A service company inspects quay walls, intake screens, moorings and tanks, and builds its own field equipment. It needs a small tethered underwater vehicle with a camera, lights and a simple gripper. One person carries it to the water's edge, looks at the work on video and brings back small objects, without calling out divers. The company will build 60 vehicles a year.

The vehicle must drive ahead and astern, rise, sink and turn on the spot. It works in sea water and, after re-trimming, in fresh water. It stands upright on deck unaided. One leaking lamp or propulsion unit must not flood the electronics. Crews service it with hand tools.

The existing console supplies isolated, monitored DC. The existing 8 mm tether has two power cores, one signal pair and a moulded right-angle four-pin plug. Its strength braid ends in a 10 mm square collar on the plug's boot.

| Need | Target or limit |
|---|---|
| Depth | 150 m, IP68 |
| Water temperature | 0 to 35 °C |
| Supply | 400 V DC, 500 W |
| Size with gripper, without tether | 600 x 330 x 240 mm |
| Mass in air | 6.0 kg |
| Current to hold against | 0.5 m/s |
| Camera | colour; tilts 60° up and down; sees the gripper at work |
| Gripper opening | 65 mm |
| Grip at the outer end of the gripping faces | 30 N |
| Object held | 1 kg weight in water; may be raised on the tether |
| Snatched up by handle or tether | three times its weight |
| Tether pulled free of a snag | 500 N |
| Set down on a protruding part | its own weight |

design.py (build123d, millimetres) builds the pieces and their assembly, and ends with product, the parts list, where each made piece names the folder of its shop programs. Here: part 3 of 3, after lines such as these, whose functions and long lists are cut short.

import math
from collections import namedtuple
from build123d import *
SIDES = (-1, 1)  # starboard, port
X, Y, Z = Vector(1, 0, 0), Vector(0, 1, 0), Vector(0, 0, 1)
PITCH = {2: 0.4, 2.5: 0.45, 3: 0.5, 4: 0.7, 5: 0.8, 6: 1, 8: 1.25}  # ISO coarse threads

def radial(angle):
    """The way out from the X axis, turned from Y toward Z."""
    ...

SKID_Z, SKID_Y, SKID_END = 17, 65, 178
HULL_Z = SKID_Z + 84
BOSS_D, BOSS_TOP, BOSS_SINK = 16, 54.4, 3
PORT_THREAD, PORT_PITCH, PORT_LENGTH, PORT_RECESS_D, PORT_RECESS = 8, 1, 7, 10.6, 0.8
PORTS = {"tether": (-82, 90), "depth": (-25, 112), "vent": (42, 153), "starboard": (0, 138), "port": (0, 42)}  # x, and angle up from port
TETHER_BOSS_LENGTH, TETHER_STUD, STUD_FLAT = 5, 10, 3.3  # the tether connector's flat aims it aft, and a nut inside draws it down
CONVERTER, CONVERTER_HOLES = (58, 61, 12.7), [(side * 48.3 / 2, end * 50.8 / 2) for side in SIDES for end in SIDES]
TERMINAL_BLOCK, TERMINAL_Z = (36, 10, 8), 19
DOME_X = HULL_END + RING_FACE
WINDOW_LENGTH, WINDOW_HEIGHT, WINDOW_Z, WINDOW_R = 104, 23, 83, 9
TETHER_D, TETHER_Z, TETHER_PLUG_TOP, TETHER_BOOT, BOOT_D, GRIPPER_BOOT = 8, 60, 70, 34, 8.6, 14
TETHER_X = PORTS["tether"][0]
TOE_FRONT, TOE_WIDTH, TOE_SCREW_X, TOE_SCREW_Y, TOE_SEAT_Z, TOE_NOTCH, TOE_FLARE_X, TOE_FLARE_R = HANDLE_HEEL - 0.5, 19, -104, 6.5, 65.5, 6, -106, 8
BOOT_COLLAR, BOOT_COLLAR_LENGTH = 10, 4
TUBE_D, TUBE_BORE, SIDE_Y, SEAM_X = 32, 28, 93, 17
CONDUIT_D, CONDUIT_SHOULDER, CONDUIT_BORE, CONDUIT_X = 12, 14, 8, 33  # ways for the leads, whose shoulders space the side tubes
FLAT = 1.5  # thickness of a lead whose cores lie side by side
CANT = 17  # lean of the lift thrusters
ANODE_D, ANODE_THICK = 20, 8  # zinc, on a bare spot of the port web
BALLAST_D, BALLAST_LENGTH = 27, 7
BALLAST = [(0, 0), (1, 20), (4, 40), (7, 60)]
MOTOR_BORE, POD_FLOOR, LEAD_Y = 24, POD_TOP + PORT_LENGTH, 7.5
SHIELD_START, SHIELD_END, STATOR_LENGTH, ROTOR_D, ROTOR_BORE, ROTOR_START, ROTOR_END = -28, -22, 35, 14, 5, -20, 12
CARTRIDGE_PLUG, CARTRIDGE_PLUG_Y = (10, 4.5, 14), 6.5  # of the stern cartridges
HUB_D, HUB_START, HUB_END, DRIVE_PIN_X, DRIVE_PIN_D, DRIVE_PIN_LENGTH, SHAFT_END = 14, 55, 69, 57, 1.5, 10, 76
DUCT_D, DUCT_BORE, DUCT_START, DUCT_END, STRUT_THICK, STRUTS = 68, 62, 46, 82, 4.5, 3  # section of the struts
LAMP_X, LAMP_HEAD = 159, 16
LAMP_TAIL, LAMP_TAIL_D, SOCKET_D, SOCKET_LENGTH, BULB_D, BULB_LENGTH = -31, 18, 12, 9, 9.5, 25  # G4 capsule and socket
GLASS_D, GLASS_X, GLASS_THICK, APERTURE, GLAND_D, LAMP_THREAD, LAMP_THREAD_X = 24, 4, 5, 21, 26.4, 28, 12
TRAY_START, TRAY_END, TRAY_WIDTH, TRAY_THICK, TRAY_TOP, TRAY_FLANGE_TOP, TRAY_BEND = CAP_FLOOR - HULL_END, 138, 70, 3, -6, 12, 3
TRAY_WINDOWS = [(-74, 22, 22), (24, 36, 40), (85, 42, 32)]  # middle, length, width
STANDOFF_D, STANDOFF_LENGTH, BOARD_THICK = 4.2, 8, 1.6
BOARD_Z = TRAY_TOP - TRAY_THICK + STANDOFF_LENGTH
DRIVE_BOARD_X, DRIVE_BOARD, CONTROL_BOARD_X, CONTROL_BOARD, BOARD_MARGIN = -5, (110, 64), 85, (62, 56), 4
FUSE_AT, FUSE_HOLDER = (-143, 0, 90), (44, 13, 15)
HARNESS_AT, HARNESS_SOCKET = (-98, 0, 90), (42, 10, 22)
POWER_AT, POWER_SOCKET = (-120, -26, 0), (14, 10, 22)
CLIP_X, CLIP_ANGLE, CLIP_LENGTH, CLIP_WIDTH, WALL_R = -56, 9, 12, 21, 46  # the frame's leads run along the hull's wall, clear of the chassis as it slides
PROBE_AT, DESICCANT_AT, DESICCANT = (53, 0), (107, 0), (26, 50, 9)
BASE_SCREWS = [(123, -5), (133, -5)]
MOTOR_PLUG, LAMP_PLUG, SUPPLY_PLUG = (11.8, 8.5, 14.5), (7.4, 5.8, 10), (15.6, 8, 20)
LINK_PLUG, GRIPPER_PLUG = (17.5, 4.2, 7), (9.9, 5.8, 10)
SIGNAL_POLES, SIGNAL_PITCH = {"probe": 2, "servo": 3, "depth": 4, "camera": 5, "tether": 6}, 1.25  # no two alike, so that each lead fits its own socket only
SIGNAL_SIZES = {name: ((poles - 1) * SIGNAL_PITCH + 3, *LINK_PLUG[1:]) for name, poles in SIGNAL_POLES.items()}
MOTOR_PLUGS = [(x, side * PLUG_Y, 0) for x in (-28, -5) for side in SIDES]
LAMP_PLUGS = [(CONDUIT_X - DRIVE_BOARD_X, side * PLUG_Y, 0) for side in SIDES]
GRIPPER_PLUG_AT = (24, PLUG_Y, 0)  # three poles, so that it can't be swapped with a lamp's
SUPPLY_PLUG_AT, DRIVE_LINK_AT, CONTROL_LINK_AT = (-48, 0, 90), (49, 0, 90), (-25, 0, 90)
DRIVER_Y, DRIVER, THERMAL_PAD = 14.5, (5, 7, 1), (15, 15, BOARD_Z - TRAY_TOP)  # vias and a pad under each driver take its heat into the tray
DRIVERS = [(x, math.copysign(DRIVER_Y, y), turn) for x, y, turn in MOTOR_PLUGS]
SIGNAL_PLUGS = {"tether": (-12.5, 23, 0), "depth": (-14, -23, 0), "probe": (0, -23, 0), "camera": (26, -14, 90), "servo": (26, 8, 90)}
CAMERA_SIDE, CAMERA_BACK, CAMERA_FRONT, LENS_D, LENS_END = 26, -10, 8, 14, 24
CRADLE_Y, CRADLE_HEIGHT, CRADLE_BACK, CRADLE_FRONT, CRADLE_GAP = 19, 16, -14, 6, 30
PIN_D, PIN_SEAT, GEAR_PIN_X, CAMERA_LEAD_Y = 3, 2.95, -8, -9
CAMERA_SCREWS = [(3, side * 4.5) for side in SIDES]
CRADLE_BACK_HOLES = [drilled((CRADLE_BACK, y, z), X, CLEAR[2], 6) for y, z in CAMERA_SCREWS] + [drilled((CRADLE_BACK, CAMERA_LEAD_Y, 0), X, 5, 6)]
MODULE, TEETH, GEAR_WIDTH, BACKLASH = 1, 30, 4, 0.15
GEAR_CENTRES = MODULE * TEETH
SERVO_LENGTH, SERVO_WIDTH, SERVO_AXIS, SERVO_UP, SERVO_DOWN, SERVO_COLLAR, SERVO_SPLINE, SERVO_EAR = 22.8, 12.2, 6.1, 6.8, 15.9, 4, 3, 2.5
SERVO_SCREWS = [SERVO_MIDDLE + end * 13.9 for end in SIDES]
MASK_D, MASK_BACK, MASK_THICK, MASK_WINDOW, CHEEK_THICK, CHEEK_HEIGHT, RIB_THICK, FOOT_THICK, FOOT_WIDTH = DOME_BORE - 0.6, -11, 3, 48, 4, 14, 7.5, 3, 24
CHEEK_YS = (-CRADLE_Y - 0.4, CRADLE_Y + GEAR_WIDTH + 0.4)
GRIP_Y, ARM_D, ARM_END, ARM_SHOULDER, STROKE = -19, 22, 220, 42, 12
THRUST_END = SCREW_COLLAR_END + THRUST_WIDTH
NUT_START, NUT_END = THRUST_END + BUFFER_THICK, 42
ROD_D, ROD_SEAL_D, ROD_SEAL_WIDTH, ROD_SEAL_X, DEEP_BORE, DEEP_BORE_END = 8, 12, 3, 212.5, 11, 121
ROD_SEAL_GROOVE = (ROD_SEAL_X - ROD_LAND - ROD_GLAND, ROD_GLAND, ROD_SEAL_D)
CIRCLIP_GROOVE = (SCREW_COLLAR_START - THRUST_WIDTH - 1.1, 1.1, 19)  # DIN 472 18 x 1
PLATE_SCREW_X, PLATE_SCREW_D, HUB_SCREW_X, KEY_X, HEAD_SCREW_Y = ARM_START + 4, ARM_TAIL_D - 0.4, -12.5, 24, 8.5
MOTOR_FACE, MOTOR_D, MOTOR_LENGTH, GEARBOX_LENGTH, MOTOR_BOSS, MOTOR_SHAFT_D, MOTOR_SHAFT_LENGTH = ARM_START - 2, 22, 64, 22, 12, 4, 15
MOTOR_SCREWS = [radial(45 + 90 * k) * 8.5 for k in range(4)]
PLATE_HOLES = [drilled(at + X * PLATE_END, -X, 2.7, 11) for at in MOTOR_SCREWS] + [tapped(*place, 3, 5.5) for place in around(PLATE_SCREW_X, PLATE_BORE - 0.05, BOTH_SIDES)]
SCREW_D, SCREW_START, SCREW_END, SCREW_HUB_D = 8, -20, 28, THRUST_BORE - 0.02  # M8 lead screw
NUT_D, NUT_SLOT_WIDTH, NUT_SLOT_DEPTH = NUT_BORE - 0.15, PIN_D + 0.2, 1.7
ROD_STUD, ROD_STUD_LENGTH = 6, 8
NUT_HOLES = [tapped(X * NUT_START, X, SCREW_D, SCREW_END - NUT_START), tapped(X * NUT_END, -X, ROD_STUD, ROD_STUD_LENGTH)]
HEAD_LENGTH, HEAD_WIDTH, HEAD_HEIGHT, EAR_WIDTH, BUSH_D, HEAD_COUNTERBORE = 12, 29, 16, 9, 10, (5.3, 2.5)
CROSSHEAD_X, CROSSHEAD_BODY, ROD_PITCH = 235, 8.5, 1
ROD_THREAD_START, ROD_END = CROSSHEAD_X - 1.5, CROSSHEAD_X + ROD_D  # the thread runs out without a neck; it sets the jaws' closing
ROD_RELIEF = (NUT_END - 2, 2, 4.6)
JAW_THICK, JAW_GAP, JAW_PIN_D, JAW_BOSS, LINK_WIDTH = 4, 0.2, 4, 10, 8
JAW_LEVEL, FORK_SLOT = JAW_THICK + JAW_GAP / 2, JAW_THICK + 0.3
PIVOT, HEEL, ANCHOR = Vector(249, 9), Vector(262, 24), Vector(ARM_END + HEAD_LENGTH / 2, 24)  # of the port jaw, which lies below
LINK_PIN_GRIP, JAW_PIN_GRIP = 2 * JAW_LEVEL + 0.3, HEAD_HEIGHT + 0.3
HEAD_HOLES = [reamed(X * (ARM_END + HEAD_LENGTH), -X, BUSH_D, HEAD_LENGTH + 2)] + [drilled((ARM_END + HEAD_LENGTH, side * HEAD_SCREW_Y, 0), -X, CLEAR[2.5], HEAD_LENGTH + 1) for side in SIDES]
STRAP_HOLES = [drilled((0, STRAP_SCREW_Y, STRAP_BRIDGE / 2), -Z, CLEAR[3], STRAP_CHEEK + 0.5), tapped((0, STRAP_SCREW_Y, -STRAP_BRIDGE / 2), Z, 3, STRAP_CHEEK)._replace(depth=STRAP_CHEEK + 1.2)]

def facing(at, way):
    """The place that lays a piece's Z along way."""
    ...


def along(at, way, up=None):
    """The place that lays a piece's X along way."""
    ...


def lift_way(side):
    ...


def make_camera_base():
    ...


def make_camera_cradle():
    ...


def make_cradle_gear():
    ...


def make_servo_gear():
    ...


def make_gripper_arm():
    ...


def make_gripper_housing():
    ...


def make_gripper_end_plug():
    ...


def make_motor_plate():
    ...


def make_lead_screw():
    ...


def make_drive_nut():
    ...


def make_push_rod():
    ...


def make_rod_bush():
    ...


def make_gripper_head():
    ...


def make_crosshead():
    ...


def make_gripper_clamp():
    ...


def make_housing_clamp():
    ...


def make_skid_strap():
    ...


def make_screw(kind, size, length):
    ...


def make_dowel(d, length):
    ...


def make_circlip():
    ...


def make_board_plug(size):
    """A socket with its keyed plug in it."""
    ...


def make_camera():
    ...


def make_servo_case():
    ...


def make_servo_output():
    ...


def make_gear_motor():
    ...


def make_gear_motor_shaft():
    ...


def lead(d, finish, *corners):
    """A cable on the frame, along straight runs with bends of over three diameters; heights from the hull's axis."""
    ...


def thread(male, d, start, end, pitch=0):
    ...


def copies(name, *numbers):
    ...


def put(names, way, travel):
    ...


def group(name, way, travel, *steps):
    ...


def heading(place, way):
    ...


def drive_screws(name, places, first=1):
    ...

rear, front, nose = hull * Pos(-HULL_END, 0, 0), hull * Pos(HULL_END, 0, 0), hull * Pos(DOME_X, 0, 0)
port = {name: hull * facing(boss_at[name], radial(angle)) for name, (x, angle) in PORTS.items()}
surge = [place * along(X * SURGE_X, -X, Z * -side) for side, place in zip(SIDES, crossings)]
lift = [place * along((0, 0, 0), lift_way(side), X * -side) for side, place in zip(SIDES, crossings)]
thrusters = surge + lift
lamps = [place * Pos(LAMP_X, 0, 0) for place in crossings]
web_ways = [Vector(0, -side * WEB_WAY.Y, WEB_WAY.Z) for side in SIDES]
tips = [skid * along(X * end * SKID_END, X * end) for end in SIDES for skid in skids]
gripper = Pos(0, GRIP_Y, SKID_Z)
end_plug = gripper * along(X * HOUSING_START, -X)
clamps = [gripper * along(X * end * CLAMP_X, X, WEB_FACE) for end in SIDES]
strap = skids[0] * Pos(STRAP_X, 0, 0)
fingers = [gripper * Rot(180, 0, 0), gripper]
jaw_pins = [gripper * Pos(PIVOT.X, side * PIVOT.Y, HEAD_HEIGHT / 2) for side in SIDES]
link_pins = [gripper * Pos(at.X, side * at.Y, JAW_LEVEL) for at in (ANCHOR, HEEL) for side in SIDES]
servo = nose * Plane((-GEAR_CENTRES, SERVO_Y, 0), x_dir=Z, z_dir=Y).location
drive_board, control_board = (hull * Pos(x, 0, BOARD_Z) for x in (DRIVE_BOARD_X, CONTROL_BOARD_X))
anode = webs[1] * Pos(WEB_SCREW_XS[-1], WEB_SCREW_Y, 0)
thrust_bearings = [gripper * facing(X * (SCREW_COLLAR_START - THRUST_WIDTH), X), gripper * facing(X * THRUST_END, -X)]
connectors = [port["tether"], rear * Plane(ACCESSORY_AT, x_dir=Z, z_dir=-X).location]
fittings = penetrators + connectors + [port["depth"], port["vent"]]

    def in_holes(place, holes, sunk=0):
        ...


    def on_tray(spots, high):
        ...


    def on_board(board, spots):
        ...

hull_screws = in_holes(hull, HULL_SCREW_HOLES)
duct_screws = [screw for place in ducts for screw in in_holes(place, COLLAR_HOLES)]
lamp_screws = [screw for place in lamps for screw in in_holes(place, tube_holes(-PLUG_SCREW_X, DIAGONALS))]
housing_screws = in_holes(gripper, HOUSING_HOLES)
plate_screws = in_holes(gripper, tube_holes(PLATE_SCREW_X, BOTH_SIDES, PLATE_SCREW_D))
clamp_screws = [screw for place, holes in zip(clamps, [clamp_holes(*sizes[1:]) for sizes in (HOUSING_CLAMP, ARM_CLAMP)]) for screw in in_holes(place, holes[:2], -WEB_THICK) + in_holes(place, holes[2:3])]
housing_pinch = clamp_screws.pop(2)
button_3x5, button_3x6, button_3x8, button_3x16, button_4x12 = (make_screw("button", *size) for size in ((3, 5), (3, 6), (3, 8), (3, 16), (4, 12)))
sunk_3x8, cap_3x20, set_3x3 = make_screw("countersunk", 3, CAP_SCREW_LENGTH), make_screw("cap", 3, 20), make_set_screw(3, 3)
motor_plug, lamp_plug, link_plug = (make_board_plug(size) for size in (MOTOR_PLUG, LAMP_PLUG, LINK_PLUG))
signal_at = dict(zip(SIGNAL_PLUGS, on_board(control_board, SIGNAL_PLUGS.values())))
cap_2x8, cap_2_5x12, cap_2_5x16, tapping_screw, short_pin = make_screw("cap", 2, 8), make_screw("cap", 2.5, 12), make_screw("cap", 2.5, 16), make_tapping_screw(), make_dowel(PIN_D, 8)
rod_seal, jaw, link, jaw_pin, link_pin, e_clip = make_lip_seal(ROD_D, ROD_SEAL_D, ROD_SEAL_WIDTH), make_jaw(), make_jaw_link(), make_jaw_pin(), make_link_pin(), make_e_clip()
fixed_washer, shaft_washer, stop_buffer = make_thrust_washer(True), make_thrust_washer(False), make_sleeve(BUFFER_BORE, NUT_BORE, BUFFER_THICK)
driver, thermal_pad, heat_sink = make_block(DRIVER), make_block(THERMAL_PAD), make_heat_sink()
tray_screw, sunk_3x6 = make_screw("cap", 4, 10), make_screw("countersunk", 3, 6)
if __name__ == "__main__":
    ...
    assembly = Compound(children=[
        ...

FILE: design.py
        *[place * motor_plug for place in on_board(drive_board, MOTOR_PLUGS)],  # Motor connector
        *[place * driver for place in on_board(drive_board, DRIVERS)],  # Motor driver
        *[place * Pos(0, 0, DRIVER[2]) * heat_sink for place in on_board(drive_board, DRIVERS)],  # Heat sink
        *[place * thermal_pad for place in on_tray([(DRIVE_BOARD_X + x, y) for x, y, turn in DRIVERS], 0)],  # Thermal pad
        *[place * lamp_plug for place in on_board(drive_board, LAMP_PLUGS)],  # Load connector
        on_board(drive_board, [GRIPPER_PLUG_AT])[0] * make_board_plug(GRIPPER_PLUG),  # Load connector, 3 poles-1
        on_board(drive_board, [SUPPLY_PLUG_AT])[0] * make_board_plug(SUPPLY_PLUG),  # Supply connector-1
        *[place * link_plug for place in on_board(drive_board, [DRIVE_LINK_AT]) + on_board(control_board, [CONTROL_LINK_AT])],  # Link connector
        signal_at["probe"] * make_board_plug(SIGNAL_SIZES["probe"]),  # Signal connector, 2 poles-1
        signal_at["servo"] * make_board_plug(SIGNAL_SIZES["servo"]),  # Signal connector, 3 poles-1
        signal_at["depth"] * make_board_plug(SIGNAL_SIZES["depth"]),  # Signal connector, 4 poles-1
        signal_at["camera"] * make_board_plug(SIGNAL_SIZES["camera"]),  # Signal connector, 5 poles-1
        signal_at["tether"] * make_board_plug(SIGNAL_SIZES["tether"]),  # Signal connector, 6 poles-1
        nose * make_camera_base(),  # Camera base-1
        *[place * button_3x6 for place in on_tray(BASE_SCREWS, FOOT_THICK)],  # Base screw
        servo * make_servo_case(),  # Tilt servo case-1
        servo * make_servo_output(),  # Tilt servo output-1
        *[servo * Pos(x, 0, SERVO_EAR) * tapping_screw for x in SERVO_SCREWS],  # Servo screw
        nose * along((-GEAR_CENTRES, CRADLE_Y, 0), Y, -Z) * Rot(180 / TEETH, 0, 0) * make_servo_gear(),  # Servo gear-1
        nose * facing((-GEAR_CENTRES, CRADLE_Y + GEAR_WIDTH, 0), Y) * make_screw("cap", 2, 5),  # Gear screw-1
        nose * make_camera_cradle(),  # Camera cradle-1
        nose * along(Y * CRADLE_Y, Y, -Z) * make_cradle_gear(),  # Cradle gear-1
        nose * facing((GEAR_PIN_X, CRADLE_Y + GEAR_WIDTH, 0), -Y) * short_pin,  # Gear pin-1
        nose * facing(Y * (CHEEK_YS[0] - CHEEK_THICK), Y) * make_dowel(PIN_D, 8),  # Short tilt pin-1
        nose * facing(Y * (CHEEK_YS[1] + CHEEK_THICK), -Y) * make_dowel(PIN_D, 12),  # Long tilt pin-1
        nose * make_camera(),  # Camera-1
        *[place * cap_2x8 for place in in_holes(nose, CRADLE_BACK_HOLES[:2])],  # Camera screw
        gripper * make_gripper_arm(),  # Gripper arm-1
        gripper * make_gripper_housing(),  # Gripper housing-1
        end_plug * make_gripper_end_plug(),  # Gripper end plug-1
        *[place * button_3x5 for place in housing_screws],  # Housing screw
        gripper * make_motor_plate(),  # Motor plate-1
        *[place * sunk_3x6 for place in plate_screws],  # Plate screw
        gripper * make_gear_motor(),  # Gripper gear motor-1
        gripper * make_gear_motor_shaft(),  # Gripper gear motor shaft-1
        *[place * cap_2_5x12 for place in in_holes(gripper, PLATE_HOLES[:4])],  # Motor screw, thread lock
        gripper * make_lead_screw(),  # Lead screw-1
        gripper * Pos(HUB_SCREW_X, 0, MOTOR_SHAFT_D / 2 + 2.5) * set_3x3,  # Hub set screw, thread lock-1
        *[place * shaft_washer for place in thrust_bearings],  # Thrust bearing inner ring
        *[place * fixed_washer for place in thrust_bearings],  # Thrust bearing outer ring
        gripper * facing(X * CIRCLIP_GROOVE[0], X) * make_circlip(),  # Circlip-1
        gripper * make_drive_nut(),  # Drive nut-1
        *[gripper * facing(X * x, X) * stop_buffer for x in (THRUST_END, NUT_END + STROKE)],  # Stop buffer
        gripper * Pos(KEY_X, 0, NUT_D / 2 - NUT_SLOT_DEPTH + 0.1) * short_pin,  # Key pin-1
        gripper * make_push_rod(),  # Push rod-1
        *[gripper * facing(X * x, X) * rod_seal for x in (ROD_SEAL_GROOVE[0], ROD_SEAL_X)],  # Rod seal
        gripper * make_rod_bush(),  # Rod bush-1
        gripper * make_gripper_head(),  # Gripper head-1
        *[place * cap_2_5x16 for place in in_holes(gripper, HEAD_HOLES[1:], HEAD_COUNTERBORE[1])],  # Head screw, thread lock
        gripper * make_crosshead(),  # Crosshead-1
        *[place * Pos(PIVOT - Z * JAW_LEVEL) * jaw for place in fingers],  # Jaw
        *[place * Pos(ANCHOR + Z * JAW_GAP / 2) * link for place in fingers],  # Jaw link
        *[place * along((0, 0, 0), -Z) * jaw_pin for place in jaw_pins],  # Jaw pin
        *[place * along((0, 0, 0), -Z) * link_pin for place in link_pins],  # Link pin
        *[place * facing(Z * -grip, -Z) * Rot(0, 0, 180) * e_clip for places, grip in ((jaw_pins, JAW_PIN_GRIP), (link_pins, LINK_PIN_GRIP)) for place in places],  # E-clip
        clamps[0] * make_housing_clamp(),  # Housing clamp-1
        clamps[1] * make_gripper_clamp(),  # Gripper clamp-1
        *[place * button_4x12 for place in clamp_screws],  # Clamp screw, thread lock
        housing_pinch * make_screw("button", 4, 20),  # Long clamp screw, thread lock-1
        strap * make_skid_strap(),  # Skid strap-1
        in_holes(strap, STRAP_HOLES)[0] * button_3x16,  # Strap screw, thread lock-1
    ])

    GREEN, BLACK, ANODISED, ALUMINIUM, STAINLESS, ACETAL = "#a4d41e paint", "#17181a paint", "anodised aluminium", "aluminium 6061-T6", "stainless steel 316", "acetal (POM)"
    GREEN_PLASTIC, BLACK_PLASTIC = "#a4d41e plastic", "black plastic"

    def made(name, material, finish, folder=None, **more):
        return {name: {"folder": folder or name.lower().replace(" ", "_"), "material": material, "finish": finish, **more}}

    def bought(what, *names, **more):
        return {name: {"bought": what, **more} for name in names}

    def fasteners(what, *names):
        return bought(what, *names, material=STAINLESS, finish="stainless steel")

    def rubber(what, *names):
        return bought(what, *names, material="rubber NBR", finish="black rubber")

    def fitting(what, name, grams, finish, material=ALUMINIUM, stud=PORT_LENGTH):
        return bought(what, name, material=material, finish=finish, grams=grams, threads=[thread(True, PORT_THREAD, (0, 0, 0), Z * -stud, PORT_PITCH)])

    def connector_pair(what, name, grams, finish="white plastic"):
        return bought(what, name, material="PA6", finish=finish, grams=grams)

    THRUSTER_MOTOR = "frameless brushless motor 24 x 35, 24 V 80 W, 4000 rpm, 0.12 N m, sensorless"
    TILT_SERVO = "hobby servo micro 13 g, metal gears, 0.18 N m"
    THRUST_BEARING = "stainless thrust ball bearing SF10-18M, 10 x 18 x 5.5, 2.2 kN static"
    GRIPPER_MOTOR = "planetary gear motor 22 mm, 24 V, 46:1, 200 rpm, 0.3 N m, with suppression capacitor"
    pieces = {
        **made("Hull", ALUMINIUM, GREEN), **made("Port boss", ALUMINIUM, GREEN), **made("Tether boss", ALUMINIUM, GREEN), **made("Clamp boss", ALUMINIUM, GREEN), **made("Handle boss", ALUMINIUM, GREEN), **made("Conduit", ALUMINIUM, GREEN),
        **made("Starboard thruster tube", ALUMINIUM, GREEN), **made("Port thruster tube", ALUMINIUM, GREEN), **made("Lamp tube", ALUMINIUM, GREEN), **made("Lift pod", ALUMINIUM, GREEN),
        **made("Wing", "aluminium 5052-H32", GREEN), **made("Skid web", "aluminium 5052-H32", GREEN), **made("Skid", ALUMINIUM, GREEN),
        **made("Skid tip", ACETAL, BLACK_PLASTIC), **made("Ballast weight", STAINLESS, "stainless steel"), **made("Handle", "HDPE", BLACK_PLASTIC), **made("Tether clamp", ALUMINIUM, BLACK),
        **made("Rear cap", ALUMINIUM, BLACK), **made("Front ring", ALUMINIUM, BLACK), **made("Dome", "acrylic", "clear"), **made("Dome retainer", ACETAL, BLACK_PLASTIC),
        **made("End shield", ALUMINIUM, ANODISED), **made("Thruster shaft", STAINLESS, "stainless steel"), **made("Seal spacer", ACETAL, "white plastic"),
        **made("Surge nose", ALUMINIUM, BLACK, "thruster_nose"), **made("Lift nose", ALUMINIUM, GREEN, "thruster_nose"),
        **made("Duct", "PA12", GREEN_PLASTIC), **made("Starboard propeller", "PA12", BLACK_PLASTIC), **made("Port propeller", "PA12", BLACK_PLASTIC),
        **made("Lamp body", ALUMINIUM, BLACK, inside="aluminium", threads=[thread(False, LAMP_THREAD, X * LAMP_HEAD, X * LAMP_THREAD_X, 1)]),
        **made("Lamp ring", ALUMINIUM, BLACK, threads=[thread(True, LAMP_THREAD, X * LAMP_HEAD, X * LAMP_THREAD_X, 1)]),
        **made("Tray", "aluminium 5052-H32", "aluminium"), **made("Drive board", "FR4", "green plastic"), **made("Controller board", "FR4", "green plastic"),
        **made("Camera base", "PA12", BLACK_PLASTIC), **made("Camera cradle", ACETAL, BLACK_PLASTIC), **made("Cradle gear", ACETAL, BLACK_PLASTIC), **made("Servo gear", ACETAL, BLACK_PLASTIC),
        **made("Gripper arm", ALUMINIUM, BLACK), **made("Gripper housing", ALUMINIUM, BLACK), **made("Gripper end plug", ALUMINIUM, BLACK), **made("Motor plate", ALUMINIUM, "aluminium"),
        **made("Lead screw", STAINLESS, "stainless steel", threads=[thread(True, SCREW_D, X * SCREW_END, X * THRUST_END)]),
        **made("Drive nut", "phosphor bronze", "bronze", threads=[thread(False, hole.tap, hole.at, hole.at + hole.along * hole.tap_depth) for hole in NUT_HOLES]),
        **made("Push rod", STAINLESS, "stainless steel", threads=[thread(True, ROD_STUD, X * (NUT_END - ROD_STUD_LENGTH), X * ROD_RELIEF[0]), thread(True, ROD_D, X * ROD_END, X * ROD_THREAD_START, ROD_PITCH)]),
        **made("Rod bush", ACETAL, "white plastic"), **made("Gripper head", ALUMINIUM, ANODISED),
        **made("Crosshead", ALUMINIUM, ANODISED, threads=[thread(False, ROD_D, X * CROSSHEAD_X, X * (CROSSHEAD_X + CROSSHEAD_BODY), ROD_PITCH)]),
        **made("Jaw", ALUMINIUM, ANODISED), **made("Jaw link", ALUMINIUM, ANODISED), **made("Jaw pin", STAINLESS, "stainless steel"), **made("Link pin", STAINLESS, "stainless steel"),
        **made("Gripper clamp", ALUMINIUM, BLACK), **made("Housing clamp", ALUMINIUM, BLACK), **made("Skid strap", ALUMINIUM, BLACK),
        **fasteners("ISO7380 M3x5", "Lamp screw", "Housing screw"), **fasteners("ISO7380 M3x6", "Probe screw", "Board screw", "Base screw"), **fasteners("ISO7380 M3x8", "Tip screw", "Duct screw, thread lock", "Mounting screw"),
        **fasteners("ISO7380 M3x16", "Strap screw, thread lock"), **fasteners("ISO7380 M4x12", "Clamp screw, thread lock"), **fasteners("ISO7380 M4x20", "Long clamp screw, thread lock"), **fasteners("ISO10642 M3x6", "Plate screw"), **fasteners("ISO10642 M3x8", "Hull screw", "Retainer screw"),
        **bought("ISO7380 M3x16", "Tether clamp screw", material=STAINLESS, finish="blackened steel"), **fasteners("ISO7380 M4x10", "Anode screw"),
        **fasteners("ISO4762 M2x5", "Gear screw"), **fasteners("ISO4762 M2x8", "Camera screw"), **fasteners("ISO4762 M2.5x12", "Motor screw, thread lock"), **fasteners("ISO4762 M2.5x16", "Head screw, thread lock"),
        **fasteners("ISO4762 M3x20", "Converter screw"), **fasteners("ISO4762 M4x10", "Tray screw"), **fasteners("ISO4762 M5x16", "Handle screw, thread lock"),
        **fasteners("ISO4762 M6x20", "Stern ballast screw"), **fasteners("ISO4762 M6x40", "Short ballast screw"), **fasteners("ISO4762 M6x60", "Long ballast screw"),
        **fasteners("ISO4026 M3x3", "Socket set screw", "Hub set screw, thread lock"), **fasteners("TAPPING 2.2x9.5", "Servo screw"), **fasteners("ISO10511 M4", "Propeller nut"), **fasteners("ISO4035 M8x1", "Connector nut, thread lock"),
        **fasteners("ISO2338 1.5x10", "Drive pin"), **fasteners("ISO2338 3x8", "Key pin"), **fasteners("grooved pin ISO 8740 3 x 8", "Gear pin"),
        **fasteners("half-length grooved pin ISO 8741 3 x 8", "Short tilt pin"), **fasteners("half-length grooved pin ISO 8741 3 x 12", "Long tilt pin"),
        **fasteners("DIN6799 3.2", "E-clip"), **bought("STANDOFF M3x8", "Standoff"),
        **bought("stainless bore circlip DIN 472 18 x 1, groove 19 x 1.1", "Circlip", material="stainless spring steel 301", finish="stainless steel", grams=0.8, flexible=True),
        **bought("BEARING 684", "Shaft bearing inner ring", "Shaft bearing outer ring"), **bought("BEARING 685", "Nose bearing inner ring", "Nose bearing outer ring"),
        **bought(THRUST_BEARING, "Thrust bearing inner ring", material="stainless steel 420", finish="stainless steel", grams=3.2), **bought(THRUST_BEARING, "Thrust bearing outer ring", material="stainless steel 420", finish="stainless steel", grams=2),
        **rubber("ORING 100x2.5", "Hull O-ring"), **rubber("ORING 80x2.5", "Dome O-ring"), **rubber("ORING 25x2", "Plug O-ring"), **rubber("ORING 20.5x2", "Nose O-ring"), **rubber("ORING 8x1", "Port O-ring"),
        **bought("ORING 24x1.5", "Window O-ring", material="rubber FKM", finish="black rubber"),
        **bought("polyurethane buffer washer 10 x 14 x 2, 90 Shore A, self-adhesive", "Stop buffer", material="rubber PU", finish="black rubber"),
        **rubber("rotary shaft seal 4 x 10 x 4, pressure type, 20 bar", "Shaft seal"), **rubber("rod seal 8 x 12 x 3, u-cup", "Rod seal"), **rubber("cable sleeve, bore 4, cut to 6", "Lead sleeve"),
        **bought("potted wire feed-through 8 x 29, 3 cores of 0.5 mm2, water-blocked, 30 bar", "Feed-through", material="epoxy", finish=BLACK_PLASTIC, grams=3),
        **bought("flat cable clip, self-adhesive, 18 mm", "Lead clip", material="PA6", finish="white plastic", grams=1.2),
        **bought("sacrificial zinc anode, button 20 x 8, tapped M4", "Anode", material="zinc", finish="zinc", grams=16, threads=[thread(False, 4, (0, 0, 0), Z * ANODE_THICK)]),
        **fitting("cable penetrator M8 x 1, reusable compression seal for 4 mm cable, 30 bar", "Cable penetrator", 2, GREEN), **fitting("vent plug M8 x 1", "Vent plug", 2, GREEN),
        **fitting("pressure sensor 30 bar, I2C, M8 x 1", "Pressure sensor", 4, "stainless steel", STAINLESS),
        **fitting("underwater bulkhead connector, 4 pins, 600 V 5 A, M8 x 1 with a flat", "Tether connector", 7, "stainless steel", STAINLESS, TETHER_STUD),
        **fitting("underwater bulkhead connector, 5 pins, 300 V 3 A, M8 x 1", "Accessory connector", 7, "stainless steel", STAINLESS),
        **bought("underwater plug, right angle, 4 pins, moulded on the tether", "Tether plug", material="rubber CR", finish="black rubber", grams=5),
        **bought("underwater plug, right angle, 5 pins, moulded on its cable", "Gripper plug", material="rubber CR", finish="black rubber", grams=3),
        **bought(THRUSTER_MOTOR, "Thruster stator", material="electrical steel and copper", finish="copper", grams=62), **bought(THRUSTER_MOTOR, "Thruster rotor", material="steel and magnets", finish="steel", grams=32),
        **bought("ceramic lamp socket G4", "Lamp socket", material="ceramic", finish="white plastic", grams=3), **bought("halogen bulb G4, 24 V 20 W", "Lamp bulb", material="glass", finish="clear", grams=2),
        **bought("borosilicate glass disc 24 x 5", "Lamp window", material="glass", finish="clear", grams=5),
        **bought("isolated DC-DC converter, half brick with covered terminals, baseplate cooled, 200 to 420 V in, 24 V 600 W out, 93%", "Power converter", material="aluminium", finish="dark grey paint", grams=115),
        **bought("covered fuse holder 6.3 x 32 with fuse 2 A 500 V DC", "Fuse holder", material="PA6-GF30 V0", finish=BLACK_PLASTIC, grams=14),
        **bought("leak sensor probe", "Leak probe", material="ABS", finish="blue plastic", grams=2), **bought("silica gel desiccant pack, self-adhesive", "Desiccant", material="ABS", finish="white plastic", grams=10),
        **connector_pair("connector JST VH, 3 poles, 10 A, header with plug", "Motor connector", 2), **connector_pair("connector JST XH, 2 poles, 3 A, header with plug", "Load connector", 0.6),
        **connector_pair("connector JST XH, 3 poles, 3 A, header with plug", "Load connector, 3 poles", 0.8), **connector_pair("connector XT60, 2 poles, 30 A, header with plug", "Supply connector", 7, "yellow plastic"),
        **connector_pair("connector, keyed and latched, 24 poles, 5 A, socket with plug", "Harness connector", 12, BLACK_PLASTIC), **connector_pair("connector, keyed and touch-proof, 2 poles, 600 V 5 A, socket with plug", "Power connector", 5, "red plastic"),
        **connector_pair("connector, keyed and latched, 3 poles in a row, 5 A, socket with plug", "Cartridge connector", 1, BLACK_PLASTIC),
        **connector_pair("connector Molex PicoBlade, 13 poles, header with plug", "Link connector", 0.5),
        **bought("sensorless brushless motor driver MCF8316A, 35 V 8 A, VQFN-40", "Motor driver", material="epoxy", finish=BLACK_PLASTIC, grams=0.1),

        **bought("thermal gap pad, putty type, 6 W/m K, 15 x 15 x 5", "Thermal pad", material="silicone", finish="grey rubber", grams=3),
        **bought("SMD heat sink 6.3 x 8 x 4.8, with thermal adhesive", "Heat sink", material="aluminium 6063-T6", finish="anodised aluminium", grams=0.4),
        **bought(TILT_SERVO, "Tilt servo case", material="pa6, glass-filled", finish=BLACK_PLASTIC, grams=12.7),
        **bought(TILT_SERVO, "Tilt servo output", material="brass", finish="brass", grams=0.7, threads=[thread(False, 2, Z * (SERVO_UP + SERVO_COLLAR + SERVO_SPLINE), Z * (SERVO_UP + SERVO_COLLAR + SERVO_SPLINE - 4.5))]),
        **bought("colour camera 26 x 26, PAL, 480 lines, wide-angle lens, 12 V 1 W", "Camera", material="ABS", finish=BLACK_PLASTIC, grams=22, threads=[thread(False, 2, (CAMERA_BACK, y, z), (CAMERA_BACK + 5.5, y, z)) for y, z in CAMERA_SCREWS]),
        **bought(GRIPPER_MOTOR, "Gripper gear motor", material="steel and zinc", finish="steel", grams=105, threads=[thread(False, 2.5, at + X * MOTOR_FACE, at + X * (MOTOR_FACE - 4)) for at in MOTOR_SCREWS]),
        **bought(GRIPPER_MOTOR, "Gripper gear motor shaft", material="steel C45", finish="steel", grams=2),
    }
    for poles in SIGNAL_POLES.values():
        pieces |= connector_pair(f"connector Molex PicoBlade, {poles} poles, header with plug", f"Signal connector, {poles} poles", 0.2)

    AXES = ("starboard surge", "port surge", "starboard lift", "port lift")
    STERN_TUBES = ("Starboard thruster tube-1", "Port thruster tube-1")
    TOP_BOSSES = ["Tether boss-1", "Clamp boss-1", *copies("Handle boss", 1, 2)]
    NOSES = copies("Surge nose", 1, 2) + copies("Lift nose", 1, 2)
    PROPELLERS = [f"{hand} propeller-{n}" for n in (1, 2) for hand in ("Starboard", "Port")]
    FITTINGS = copies("Cable penetrator", 1, 2, 3, 4, 5) + ["Tether connector-1", "Accessory connector-1", "Pressure sensor-1", "Vent plug-1"]
    DRIVE_PLUGS = copies("Motor connector", 1, 2, 3, 4) + copies("Load connector", 1, 2) + ["Load connector, 3 poles-1", "Supply connector-1", "Link connector-1"]
    GRIPPER_PINS = copies("Jaw pin", 1, 2) + copies("Link pin", 1, 2, 3, 4)
    CONTROL_PLUGS = ["Link connector-2", *[f"Signal connector, {poles} poles-1" for poles in SIGNAL_POLES.values()]]
    bodies = {
        "frame": ["Hull-1"],
        "camera": ["Camera cradle-1", "Camera-1", "Cradle gear-1", "Gear pin-1", "Short tilt pin-1", "Long tilt pin-1", *copies("Camera screw", 1, 2)],
        "servo": ["Tilt servo output-1", "Servo gear-1", "Gear screw-1"],
        "lead screw": ["Lead screw-1", "Gripper gear motor shaft-1", "Hub set screw, thread lock-1", *copies("Thrust bearing inner ring", 1, 2)],
        "rod": ["Push rod-1", "Drive nut-1", "Crosshead-1", *copies("Jaw pin", 1, 2), *copies("E-clip", 1, 2)],
    }
    joints = [
        {"name": "camera tilt", "type": "hinge", "on": "frame", "moves": "camera", "at": nose.position, "axis": Y, "range": [-90, 90]},
        {"name": "servo", "type": "hinge", "on": "frame", "moves": "servo", "at": servo.position, "axis": Y},
        {"name": "grip", "type": "hinge", "on": "frame", "moves": "lead screw", "at": gripper.position, "axis": -X, "range": [0, 360 * STROKE / PITCH[SCREW_D]]},
        {"name": "rod", "type": "slide", "on": "frame", "moves": "rod", "at": gripper.position, "axis": X, "range": [0, STROKE]},
    ]
    drives = [
        {"joint": "camera tilt", "by": ["Tilt servo case-1", "Tilt servo output-1"], "rated": 0.06, "peak": 0.17, "speed": 60},
        {"joint": "grip", "by": ["Gripper gear motor-1", "Gripper gear motor shaft-1"], "rated": 0.3, "peak": 0.4, "speed": 1200},
    ]
    joins = [
        *[[name, "Hull-1", "weld"] for name in copies("Port boss", 1, 2, 3, 4) + TOP_BOSSES + copies("Conduit", 1, 2, 3, 4)],  # all welds are TIG, and watertight
        *[[f"Feed-through-{n}", f"Conduit-{n}", "glue"] for n in range(1, 5)], *[[f"Lead clip-{n}", "Hull-1", "glue"] for n in (1, 2)], *[[f"Cartridge connector-{n}", f"End shield-{n}", "glue"] for n in (1, 2)],
        ["Tether plug-1", "Tether connector-1", "press"], ["Gripper plug-1", "Accessory connector-1", "press"],  # pushed on by hand: their rubber grips and seals
        ["Desiccant-1", "Tray-1", "glue"], *[[f"Standoff-{n}", "Tray-1", "press"] for n in range(1, 9)],
        # A connector is one piece here: only its header is soldered, and its plug pulls out with the lead
        *[[name, "Drive board-1", "solder"] for name in DRIVE_PLUGS + copies("Motor driver", 1, 2, 3, 4)], *[[f"Thermal pad-{n}", "Tray-1", "glue"] for n in range(1, 5)],
        *[[name, "Controller board-1", "solder"] for name in CONTROL_PLUGS],
        *[[f"Heat sink-{n}", f"Motor driver-{n}", "glue"] for n in range(1, 5)],
        # The servo's spline and the pins' grooves bite into the acetal; they are drawn smooth
        ["Servo gear-1", "Tilt servo output-1", "press"], ["Gear pin-1", "Cradle gear-1", "press"], ["Long tilt pin-1", "Cradle gear-1", "press"],
        *[[f"{name} pin-1", "Camera cradle-1", "press"] for name in ("Gear", "Short tilt", "Long tilt")],
        *[["Push rod-1", name, "glue"] for name in ("Drive nut-1", "Crosshead-1")],  # screwed in with medium thread lock, and can be unscrewed
        ["Stop buffer-1", "Thrust bearing outer ring-2", "glue"], ["Stop buffer-2", "Gripper arm-1", "glue"],
        ["Circlip-1", "Gripper arm-1", "snap"], *[[f"E-clip-{n}", pin, "snap"] for n, pin in enumerate(GRIPPER_PINS, 1)],
        ["Tether clamp-1", "Tether plug-1", "clamp"], ["Gripper clamp-1", "Gripper arm-1", "clamp"], ["Housing clamp-1", "Gripper housing-1", "clamp"], ["Skid strap-1", "Gripper arm-1", "clamp"], ["Skid strap-1", "Skid-1", "clamp"],
    ]
    loops, welding, thruster_steps, lamp_steps, skid_steps = [], [], [], [], []

    for n, (side, name) in enumerate(zip(SIDES, ("starboard", "port")), 1):
        tube, aft, fore = STERN_TUBES[n - 1], *copies("Conduit", 2 * n - 1, 2 * n)
        joins += [[a, b, "weld"] for a, b in ((aft, tube), (fore, f"Lamp tube-{n}"), (f"Lamp tube-{n}", tube), (f"Lift pod-{n}", tube), (f"Wing-{n}", "Hull-1"), (f"Wing-{n}", tube), (f"Wing-{n}", f"Lamp tube-{n}"), (f"Skid web-{n}", "Hull-1"), (f"Skid-{n}", f"Skid web-{n}"))]
        joins += [[f"Lamp bulb-{n}", f"Lamp socket-{n}", "press"]]  # spring contacts grip its pins, and it pulls out through the window's seat
        welding += [put([aft, fore], Y * side, 20), *group(f"{name} side tube", Y * side, 20, {"put": [tube]}, put(f"Lamp tube-{n}", X, 20))]
        welding += [put(f"Wing-{n}", Z, 60), put(f"Lift pod-{n}", lift_way(side), 70), put(f"Skid web-{n}", web_ways[n - 1], 20), put(f"Skid-{n}", web_ways[n - 1], 20)]
        lamp_steps += group(f"{name} lamp", X, 40, {"put": [f"Lamp body-{n}"]}, put(f"Lamp socket-{n}", -X, 20), put(f"Socket set screw-{n}", Z, 15), put(f"Lamp bulb-{n}", X, 50), put(f"Lamp window-{n}", X, 20), put(f"Window O-ring-{n}", X, 20), put(f"Lamp ring-{n}", X, 20), put(f"Plug O-ring-{4 + n}", -X, 25))
        lamp_steps += drive_screws("Lamp screw", lamp_screws[4 * n - 4 : 4 * n], 4 * n - 3)
        pivot, heel, anchor = (gripper.position + Vector(at.X, side * at.Y) for at in (PIVOT, HEEL, ANCHOR))
        bodies |= {f"{name} jaw": [f"Jaw-{n}"], f"{name} link": [f"Jaw link-{n}", f"Link pin-{2 + n}", f"E-clip-{4 + n}"]}
        joints += [{"name": f"{name} jaw", "type": "hinge", "on": "rod", "moves": f"{name} jaw", "at": pivot, "axis": Z * side}, {"name": f"{name} link", "type": "hinge", "on": "frame", "moves": f"{name} link", "at": anchor, "axis": Z * side}]
        loops += [{"between": [f"{name} link", f"{name} jaw"], "at": heel, "axis": Z}]

    for n, (name, place, thruster_nose, propeller) in enumerate(zip(AXES, thrusters, NOSES, PROPELLERS), 1):
        out, seals = heading(place, X), copies("Shaft seal", 2 * n - 1, 2 * n)
        inner, outer = ([f"{bearing} bearing {ring} ring-{n}" for bearing in ("Shaft", "Nose")] for ring in ("inner", "outer"))
        shaft, rotor, stator, shield = (f"{part}-{n}" for part in ("Thruster shaft", "Thruster rotor", "Thruster stator", "End shield"))
        bodies[f"{name} propeller"] = [shaft, rotor, *inner, f"Drive pin-{n}", propeller, f"Propeller nut-{n}"]
        joints += [{"name": name, "type": "hinge", "on": "frame", "moves": f"{name} propeller", "at": (place * Pos(HUB_START, 0, 0)).position, "axis": out}]
        drives += [{"joint": name, "by": [stator, rotor], "rated": 0.12, "peak": 0.2, "speed": 24000}]
        # The journals are ground k5 and the seals are oversize; both are drawn at their nominal size
        joins += [*[[ring, shaft, "press"] for ring in inner], *[[seal, thruster_nose, "press"] for seal in seals]]
        joins += [[a, b, "glue"] for a, b in ((f"Lead sleeve-{n}", shield), (shield, stator), (stator, thruster_nose), (rotor, shaft), (outer[1], thruster_nose))]
        thruster_steps += [{"group": f"{name} shield", "steps": [{"put": [shield]}, put(f"Lead sleeve-{n}", out, 12), *([put(f"Cartridge connector-{n}", -out, 10)] if "surge" in name else [])]}]
        thruster_steps += group(f"{name} cartridge", out, 85,
                                {"put": [shaft]}, put(rotor, -out, 50), put([inner[0], outer[0]], -out, 15), put([inner[1], outer[1]], out, 65), put(thruster_nose, out, 70), put(f"Nose O-ring-{n}", -out, 55),
                                put(stator, -out, 50), put(f"@{name} shield", -out, 15), put(seals[0], out, 45), put(f"Seal spacer-{n}", out, 40), put(seals[1], out, 35), put(f"Drive pin-{n}", heading(place, Y), 15))
        thruster_steps += [put(f"Duct-{n}", out, 65), *drive_screws("Duct screw, thread lock", duct_screws[3 * n - 3 : 3 * n], 3 * n - 2), put(propeller, out, 35), put(f"Propeller nut-{n}", out, 20)]

    for n, (place, (count, length), screw) in enumerate(zip(tips, BALLAST, (None, "Stern ballast screw-1", "Short ballast screw-1", "Long ballast screw-1")), 1):
        out, before = heading(place, X), sum(count for count, length in BALLAST[: n - 1])
        stack = [put(f"Ballast weight-{before + k + 1}", -out, 20) for k in range(count)] + ([put(screw, -out, length + 10)] if count else [])
        skid_steps += group(f"skid tip {n}", out, 30 + count * BALLAST_LENGTH, {"put": [f"Skid tip-{n}"]}, put(f"Plug O-ring-{n}", -out, 15), *stack)

    def fit_port(n):
        way = heading(fittings[n - 1], Z)
        return [put(f"Port O-ring-{n}", way, 10), put(FITTINGS[n - 1], way, 15)]

    # The frame is welded in a jig that holds side tubes, pods, wings, webs and skids. After its last weld its ports and bores are cut, and it is coated and pressure tested.
    # Steel goes into aluminium with jointing compound or thread lock, and the anode guards what the coats leave bare.
    order = [
        {"put": ["Hull-1"]},
        *[put(f"Port boss-{n}", radial(angle), 15) for n, (x, angle) in enumerate(list(PORTS.values())[1:], 1)], put(TOP_BOSSES, Z, 15), *welding,
        put(copies("Feed-through", 1, 2), Y, 35), put(copies("Feed-through", 3, 4), -Y, 35), put("Lead clip-1", Y, 15), put("Lead clip-2", -Y, 15),
        put("Anode-1", heading(anode, -Z), 15), put("Anode screw-1", heading(anode, Z), 15),
        *thruster_steps, *lamp_steps, *[step for n in (1, 2, 3, 4, 6, 8) for step in fit_port(n)], put("Connector nut, thread lock-1", -Z, 15),
        {"group": "drive board", "steps": [{"put": ["Drive board-1"]}, put(copies("Motor driver", 1, 2, 3, 4), Z, 10), put(DRIVE_PLUGS, Z, 10), put(copies("Heat sink", 1, 2, 3, 4), Z, 25)]},
        {"group": "controller board", "steps": [{"put": ["Controller board-1"]}, put(CONTROL_PLUGS, Z, 10)]},
        {"group": "cradle", "steps": [{"put": ["Camera cradle-1"]}, put("Camera-1", X, 25), put(copies("Camera screw", 1, 2), -X, 15), put("Cradle gear-1", Y, 10), put("Gear pin-1", Y, 15)]},
        {"group": "camera", "steps": [
            {"put": ["Camera base-1"]}, put(["Tilt servo case-1", "Tilt servo output-1"], Y, 45), put(copies("Servo screw", 1, 2), Y, 20), put("Servo gear-1", Y, 15), put("Gear screw-1", Y, 15),
            put("@cradle", X, 40), put("Short tilt pin-1", -Y, 15), put("Long tilt pin-1", Y, 20)]},
        {"group": "rear cap", "steps": [{"put": ["Rear cap-1"]}, put("Hull O-ring-1", X, 20), put("Hull O-ring-2", X, 15), *fit_port(7), put("Power converter-1", X, 35), put(copies("Converter screw", 1, 2, 3, 4), X, 30)]},
        *group("chassis", -X, 390,
               {"put": ["Tray-1"]}, put(copies("Standoff", *range(1, 9)), -Z, 15), put("@rear cap", -X, 35), put(copies("Tray screw", 1, 2), X, 20),
               put(["Fuse holder-1", "Harness connector-1", "Power connector-1", *copies("Thermal pad", 1, 2, 3, 4)], Z, 30), put(copies("Mounting screw", *range(1, 7)), Z, 25), put(["Leak probe-1", "Desiccant-1"], -Z, 15), put("Probe screw-1", -Z, 15),
               put("@drive board", Z, 20), put("@controller board", Z, 20), put(copies("Board screw", *range(1, 9)), Z, 20), put("@camera", X, 30), put(copies("Base screw", 1, 2), Z, 25)),
        *group("front ring", X, 65, {"put": ["Front ring-1"]}, put("Hull O-ring-3", -X, 25), put("Hull O-ring-4", -X, 15)), *drive_screws("Hull screw", hull_screws),
        put("Dome O-ring-1", X, 40), put("Dome-1", X, 45), put("Dome retainer-1", X, 55), put(copies("Retainer screw", *range(1, 7)), X, 20), *fit_port(9),
        put("Tether plug-1", Z, 15), put("Handle-1", Z, 25), put(copies("Handle screw, thread lock", 1, 2), Z, 60), put("Tether clamp-1", Z, 25), put(copies("Tether clamp screw", 1, 2), Z, 25),
        {"group": "gripper motor", "steps": [{"put": ["Gripper gear motor-1", "Gripper gear motor shaft-1"]}, put("Motor plate-1", X, 25), put(copies("Motor screw, thread lock", 1, 2, 3, 4), X, 20)]},
        {"group": "gripper end", "steps": [{"put": ["Gripper end plug-1"]}, put("Plug O-ring-8", X, 15), *fit_port(5)]},
        {"group": "spindle", "steps": [{"put": ["Lead screw-1"]}, *[put([f"Thrust bearing inner ring-{n}", f"Thrust bearing outer ring-{n}"], X * end, 35) for n, end in enumerate(SIDES, 1)], put("Stop buffer-1", X, 30), put("Drive nut-1", X, 30), put("Push rod-1", X, 15)]},
        *group("gripper", X, 330,
               {"put": ["Gripper arm-1"]}, put("Rod seal-1", X, 20), put("Stop buffer-2", -X, 85), put("@spindle", -X, 275), put("Key pin-1", Z, 15), put("Circlip-1", -X, 25), put("@gripper motor", -X, 25), *drive_screws("Plate screw", plate_screws), put("Hub set screw, thread lock-1", Z, 20),
               put("Plug O-ring-7", -X, 130), put("Gripper housing-1", -X, 140), put("Housing clamp-1", -X, 70), put("@gripper end", -X, 25), *drive_screws("Housing screw", housing_screws),
               put("Gripper clamp-1", X, 195), put("Skid strap-1", X, 135), put("Rod seal-2", X, 40), put("Rod bush-1", X, 35), put("Gripper head-1", X, 30), put(copies("Head screw, thread lock", 1, 2), X, 25), put("Crosshead-1", X, 15),
               put("Jaw-1", X, 20), put("Jaw-2", X, 20), put("Jaw link-1", -Z, 15), put("Jaw link-2", Z, 15), put(GRIPPER_PINS, Z, 25), put(copies("E-clip", *range(1, 7)), X, 7)),
        *drive_screws("Clamp screw, thread lock", clamp_screws), *drive_screws("Long clamp screw, thread lock", [housing_pinch]), put("Strap screw, thread lock-1", Z, 20), put("Gripper plug-1", -X, 15),
        *skid_steps, put(copies("Tip screw", 1, 2, 3, 4), Z, 15),
    ]

    def plug_top(board, spot, size, y=0):
        return Vector(board + spot[0], spot[1] + y, BOARD_Z + BOARD_THICK + size[2])

    def down_to(end, z):
        return (end.X, end.Y, z), end

    def inside(place, at):
        return (place * Pos(at)).position - Z * HULL_Z

    def over(at, size, y=0):
        return Vector(at[0], at[1] + y, TRAY_TOP + size[2])

    def to_harness(finish, lane, angle, *start):
        """Along the hull's wall, through a clip, and back in a loop to the harness plug."""
        wall = radial(angle) * WALL_R
        turn = LOOP_X + abs(lane) / 2
        return lead(FLAT, finish, *start, wall + X * turn, (turn, lane, LOOP_Z), *down_to(over(HARNESS_AT, HARNESS_SOCKET, lane), LOOP_Z))

    def from_harness(finish, lane, end):
        """From the harness socket, over the boards, to a plug on one of them."""
        return lead(FLAT, finish, (HARNESS_AT[0] + HARNESS_SOCKET[1] / 2, lane, 2), (-84, lane, 2), (-84, lane, 24), *down_to(end, 24))

    LOOP_X, LOOP_Z = -150, 27
    JACKET_END = BOSS_TOP - PORT_LENGTH - 3  # a lift motor's lead is stripped just inside its penetrator, and its three cores go on side by side
    terminal_x = TRAY_START + CONVERTER[2] + TERMINAL_BLOCK[2]
    power_side = Vector(POWER_AT[0], POWER_AT[1] + POWER_SOCKET[1] / 2, 2)
    signal = {name: plug_top(CONTROL_BOARD_X, spot, SIGNAL_SIZES[name]) for name, spot in SIGNAL_PLUGS.items()}
    tail = inside(port["tether"], Z * -TETHER_STUD)
    accessory, boot = inside(connectors[1], Z * -PORT_LENGTH), inside(connectors[1], (-GRIPPER_BOOT, 0, TETHER_Z - BOSS_TOP))
    gripper_plug, gripper_z = plug_top(DRIVE_BOARD_X, GRIPPER_PLUG_AT, GRIPPER_PLUG), SKID_Z - HULL_Z
    camera_lead = lead(1.8, "black rubber", (DOME_X - 29, -17, -12), (DOME_X - 40, -19, 2), (DOME_X - 46, -17, 22), *down_to(signal["camera"], 22))
    camera_lead["through"][:0] = [["camera", nose.position + Vector(x, CAMERA_LEAD_Y, 0), -X] for x in (CAMERA_BACK, CRADLE_BACK)]
    # Electrics. The console ashore, with its breaker and the stop button that cuts the tether's supply, is left out.
    # 400 V, 1 A: tether -> tether connector -> sheathed pair -> power connector -> 2 A fuse -> converter, all double insulated and covered.
    #     It floats, and the console's insulation monitor cuts it at the first leak, so no core earths the hull.
    # 24 V, 16 A: converter (29 W of loss, into the rear cap) -> supply connector of the drive board, which feeds
    #     four sensorless drivers (8 A peak) -> motor connectors -> harness connector -> thruster motors, 3.3 A each, by three FEP cores of 0.5 mm2 (1.3 across; in the sea, in a 4 mm jacket);
    #     two 1.5 A resettable fuses -> load connectors -> harness connector -> two halogen bulbs, 0.85 A each -> the lamp switch;
    #     the gripper's bridge (limited to 0.7 A) -> load connector -> accessory connector -> gear motor. The controller reads its current, and stops it when it stalls on the work or on a stop;
    #     and, by the link ribbon, the controller board, 0.3 A. The ribbon also carries the speed, enable, lamp, gripper and I2C lines.
    # 12 V, 0.1 A, controller board: camera. 5 V, 0.8 A: tilt servo, video driver. 3.3 V, 0.1 A: processor, compass, line driver, pressure sensor, leak probe.
    # The tether's twisted pair carries the video, and commands and readings in its vertical blanking. The drives stop when commands fail.
    # Frame and chassis are each wired on their own, and meet in two plugs, which stand outside the hull when the chassis is drawn 100 mm.
    # Leads of several cores are drawn as one round cable, and those whose cores lie side by side by their thickness
    cables = [
        lead(TETHER_D, "black rubber", (TETHER_X - TETHER_BOOT, 0, TETHER_Z), (-134, 0, TETHER_Z), (-155, 0, 118), (-190, 0, 166), (-197, 0, 210)),
        lead(4, "orange plastic", tail - X * 1.5, (TETHER_X - 1.5, 0, 31.5), (-154, 0, 31.5), (-154, POWER_AT[1], 31.5), *down_to(over(POWER_AT, POWER_SOCKET), 31.5)),
        lead(2.4, "red plastic", power_side - X * 3, (power_side.X - 3, 14, 2), (FUSE_AT[0] + FUSE_HOLDER[1] / 2, 14, 2)),
        lead(2.4, "red plastic", over(FUSE_AT, FUSE_HOLDER, -14), (FUSE_AT[0], -14, TERMINAL_Z), (terminal_x, -14, TERMINAL_Z)),
        lead(2.4, "black plastic", power_side + X * 3, (power_side.X + 3, 0, 2), (power_side.X + 3, 0, TERMINAL_Z), (terminal_x, 0, TERMINAL_Z)),
        *[lead(3, finish, (terminal_x, side * 3.6, -TERMINAL_Z), (TRAY_WINDOWS[0][0], side * 3.6, -TERMINAL_Z), (TRAY_WINDOWS[0][0], side * 3.6, 31), *down_to(plug_top(DRIVE_BOARD_X, SUPPLY_PLUG_AT, SUPPLY_PLUG, side * 3.6), 31)) for side, finish in zip(SIDES, ("black plastic", "red plastic"))],
        lead(FLAT, "blue plastic", tail + Vector(1.5, 1.5), (TETHER_X + 1.5, 1.5, 38.5), (LOOP_X, 6, 38.5), (LOOP_X, 6, LOOP_Z), *down_to(over(HARNESS_AT, HARNESS_SOCKET, 6), LOOP_Z)), from_harness("blue plastic", 6, signal["tether"]),
        to_harness("grey plastic", -6, 162, inside(port["depth"], Z * -PORT_LENGTH), inside(port["depth"], Z * -12), radial(162) * WALL_R - X * 42), from_harness("grey plastic", -6, signal["depth"]),
        lead(1, "grey plastic", *down_to(plug_top(DRIVE_BOARD_X, DRIVE_LINK_AT, LINK_PLUG), 18)[::-1], *down_to(plug_top(CONTROL_BOARD_X, CONTROL_LINK_AT, LINK_PLUG), 18)),
        lead(FLAT, "blue plastic", (PROBE_AT[0] + 6.5, -5, -16), (PROBE_AT[0] + 6.5, -37, -16), (signal["probe"].X, -37, -16), (signal["probe"].X, -37, 16), *down_to(signal["probe"], 16)),
        camera_lead,
        *[lead(1, f"{colour} plastic", inside(servo, (SERVO_AXIS, k, 4 - SERVO_DOWN)), inside(servo, (24 + k, k, 4 - SERVO_DOWN)), (signal["servo"].X + 12, k - 4, 24 + k), *down_to(signal["servo"] + Y * k, 24 + k)) for k, colour in ((-1.2, "black"), (0, "red"), (1.2, "white"))],
        lead(FLAT, "black plastic", accessory, (-140, accessory.Y, accessory.Z), (-100, 20, -14), (gripper_plug.X, 20, -14), (gripper_plug.X, 37, -14), (gripper_plug.X, 37, 17), *down_to(gripper_plug, 17)),
        lead(4, "black rubber", boot, (boot.X, boot.Y, -63), (-165, -6, -63), (-140, GRIP_Y, gripper_z), (MOTOR_FACE - MOTOR_LENGTH, GRIP_Y, gripper_z)),
    ]
    for k, (side, name) in enumerate(zip(SIDES, ("starboard", "port"))):
        surge_plug, lift_plug = (plug_top(DRIVE_BOARD_X, MOTOR_PLUGS[k + pair], MOTOR_PLUG) for pair in (0, 2))
        inward, (surge_angle, lamp_angle, lift_angle) = radial(PORTS[name][1]), (90 + side * (angle - 90) for angle in (0, 6, 12))
        arch = inward * (SIDE_Y * math.cos(math.radians(CANT)) - LEAD_Y) / inward.dot(-heading(lift[k], Y))
        plug_end = SHIELD_START - CARTRIDGE_PLUG[2]
        coil = [Vector(0.9 * n - CONDUIT_X, side * SIDE_Y) + radial(90 + side * (90 - 60 * n)) * 10 for n in range(8)]  # lets the cartridge's plug come out of the tube's mouth
        lamp_loop = [(x, side * (SIDE_Y + y), z) for x, y, z in ((75, 0, 0), (75, 3, 9.5), (115, 3, 9.5), (115, -7, 0), (CONDUIT_X, -7, 0))]
        cables += [
            lead(4, "black rubber", inside(surge[k], (SHIELD_END, LEAD_Y, 0)), inside(surge[k], (SHIELD_START, LEAD_Y, 0))),
            to_harness("black plastic", side * 18, surge_angle, inside(surge[k], (plug_end, 5, 0)), inside(surge[k], (plug_end - 9, 5, 0)), *coil[::-1], (-CONDUIT_X, side * WALL_R, 0)), from_harness("black plastic", side * 18, surge_plug),
            lead(4, GREEN_PLASTIC, inside(lift[k], (SHIELD_END, LEAD_Y, 0)), arch, inward * JACKET_END),
            to_harness("black plastic", side * 14, lift_angle, inward * JACKET_END, inward * (JACKET_END - 5), radial(lift_angle) * WALL_R - X * 25), from_harness("black plastic", side * 14, lift_plug),
            to_harness("white plastic", side * 10, lamp_angle, inside(lamps[k], X * LAMP_TAIL), *lamp_loop, (CONDUIT_X, side * WALL_R, 0), radial(lamp_angle) * WALL_R + X * 10), from_harness("white plastic", side * 10, plug_top(DRIVE_BOARD_X, LAMP_PLUGS[k], LAMP_PLUG)),
        ]

    OPEN = 360 * STROKE / PITCH[SCREW_D]
    WEIGHT = 53  # newtons, in air
    product = {
        "name": "Tethered underwater inspection ROV with gripper",
        "yearly": 60,
        "pieces": pieces,
        "bodies": bodies,
        "joins": joins,
        "joints": joints,
        "loops": loops,
        "couples": [
            {"follows": "servo", "drive": "camera tilt", "ratio": -1, "between": ["Servo gear-1", "Cradle gear-1"]},
            {"follows": "rod", "drive": "grip", "ratio": PITCH[SCREW_D] / 360, "between": ["Drive nut-1", "Lead screw-1"]},
        ],
        "stops": [{"joint": "rod", "at": 0, "between": ["Drive nut-1", "Stop buffer-1"]}, {"joint": "rod", "at": STROKE, "between": ["Drive nut-1", "Stop buffer-2"]}],
        "drives": drives,
        "tools": [{"on": "Jaw-1", "at": gripper.position + Vector(PIVOT.X + 45, 0, JAW_GAP), "payload_kg": 1}],
        "cables": cables,
        "order": order,
        "show": [
            {"light": True, "move": {"camera tilt": 50, AXES[2]: 720, AXES[3]: -720}, "seconds": 1.2},
            {"move": {"camera tilt": -45, "grip": OPEN, AXES[0]: 1080, AXES[1]: -1080, AXES[2]: 1440, AXES[3]: -1440}, "seconds": 2.6},
            {"move": {"camera tilt": 0, "grip": 0, AXES[0]: 2160, AXES[1]: -2160, AXES[2]: 0, AXES[3]: 0}, "seconds": 2.6},
        ],
        "spec": {
            "grams": 6000, "depth_m": 150, "volts": 400, "watts": 500, "ip": 68, "use": "underwater, wet, salt water", "celsius": [0, 35],
            "work": [{"drive": "grip", "by": "motor", "out": "rod", "travel": STROKE, "newtons": 300, "rated": 300}],
            "loads": [  # snatched out of the water by its handle or its tether; pulled free of a snag; set down on a jaw's tip or on a duct
                {"on": "Handle-1", "newtons": 3 * WEIGHT, "way": Z, "at": (0, 0, HULL_Z + WINDOW_Z + WINDOW_HEIGHT / 2)},
                {"on": "Tether clamp-1", "newtons": 3 * WEIGHT, "way": Z, "at": (TOE_FLARE_X - 2, 0, HULL_Z + TETHER_Z + TETHER_D / 2)},
                {"on": "Tether clamp-1", "newtons": 500, "way": -X, "at": (TOE_FRONT, 0, HULL_Z + TETHER_Z + BOOT_COLLAR / 2)},
                {"on": "Jaw-2", "newtons": WEIGHT, "way": Z, "at": gripper.position + Vector(PIVOT.X + 69, 0, -JAW_LEVEL)},
                {"on": "Duct-3", "newtons": WEIGHT, "way": Y, "at": (lift[0] * Pos(DUCT_END - 14, -DUCT_D / 2, 0)).position},
            ],
        },
    }
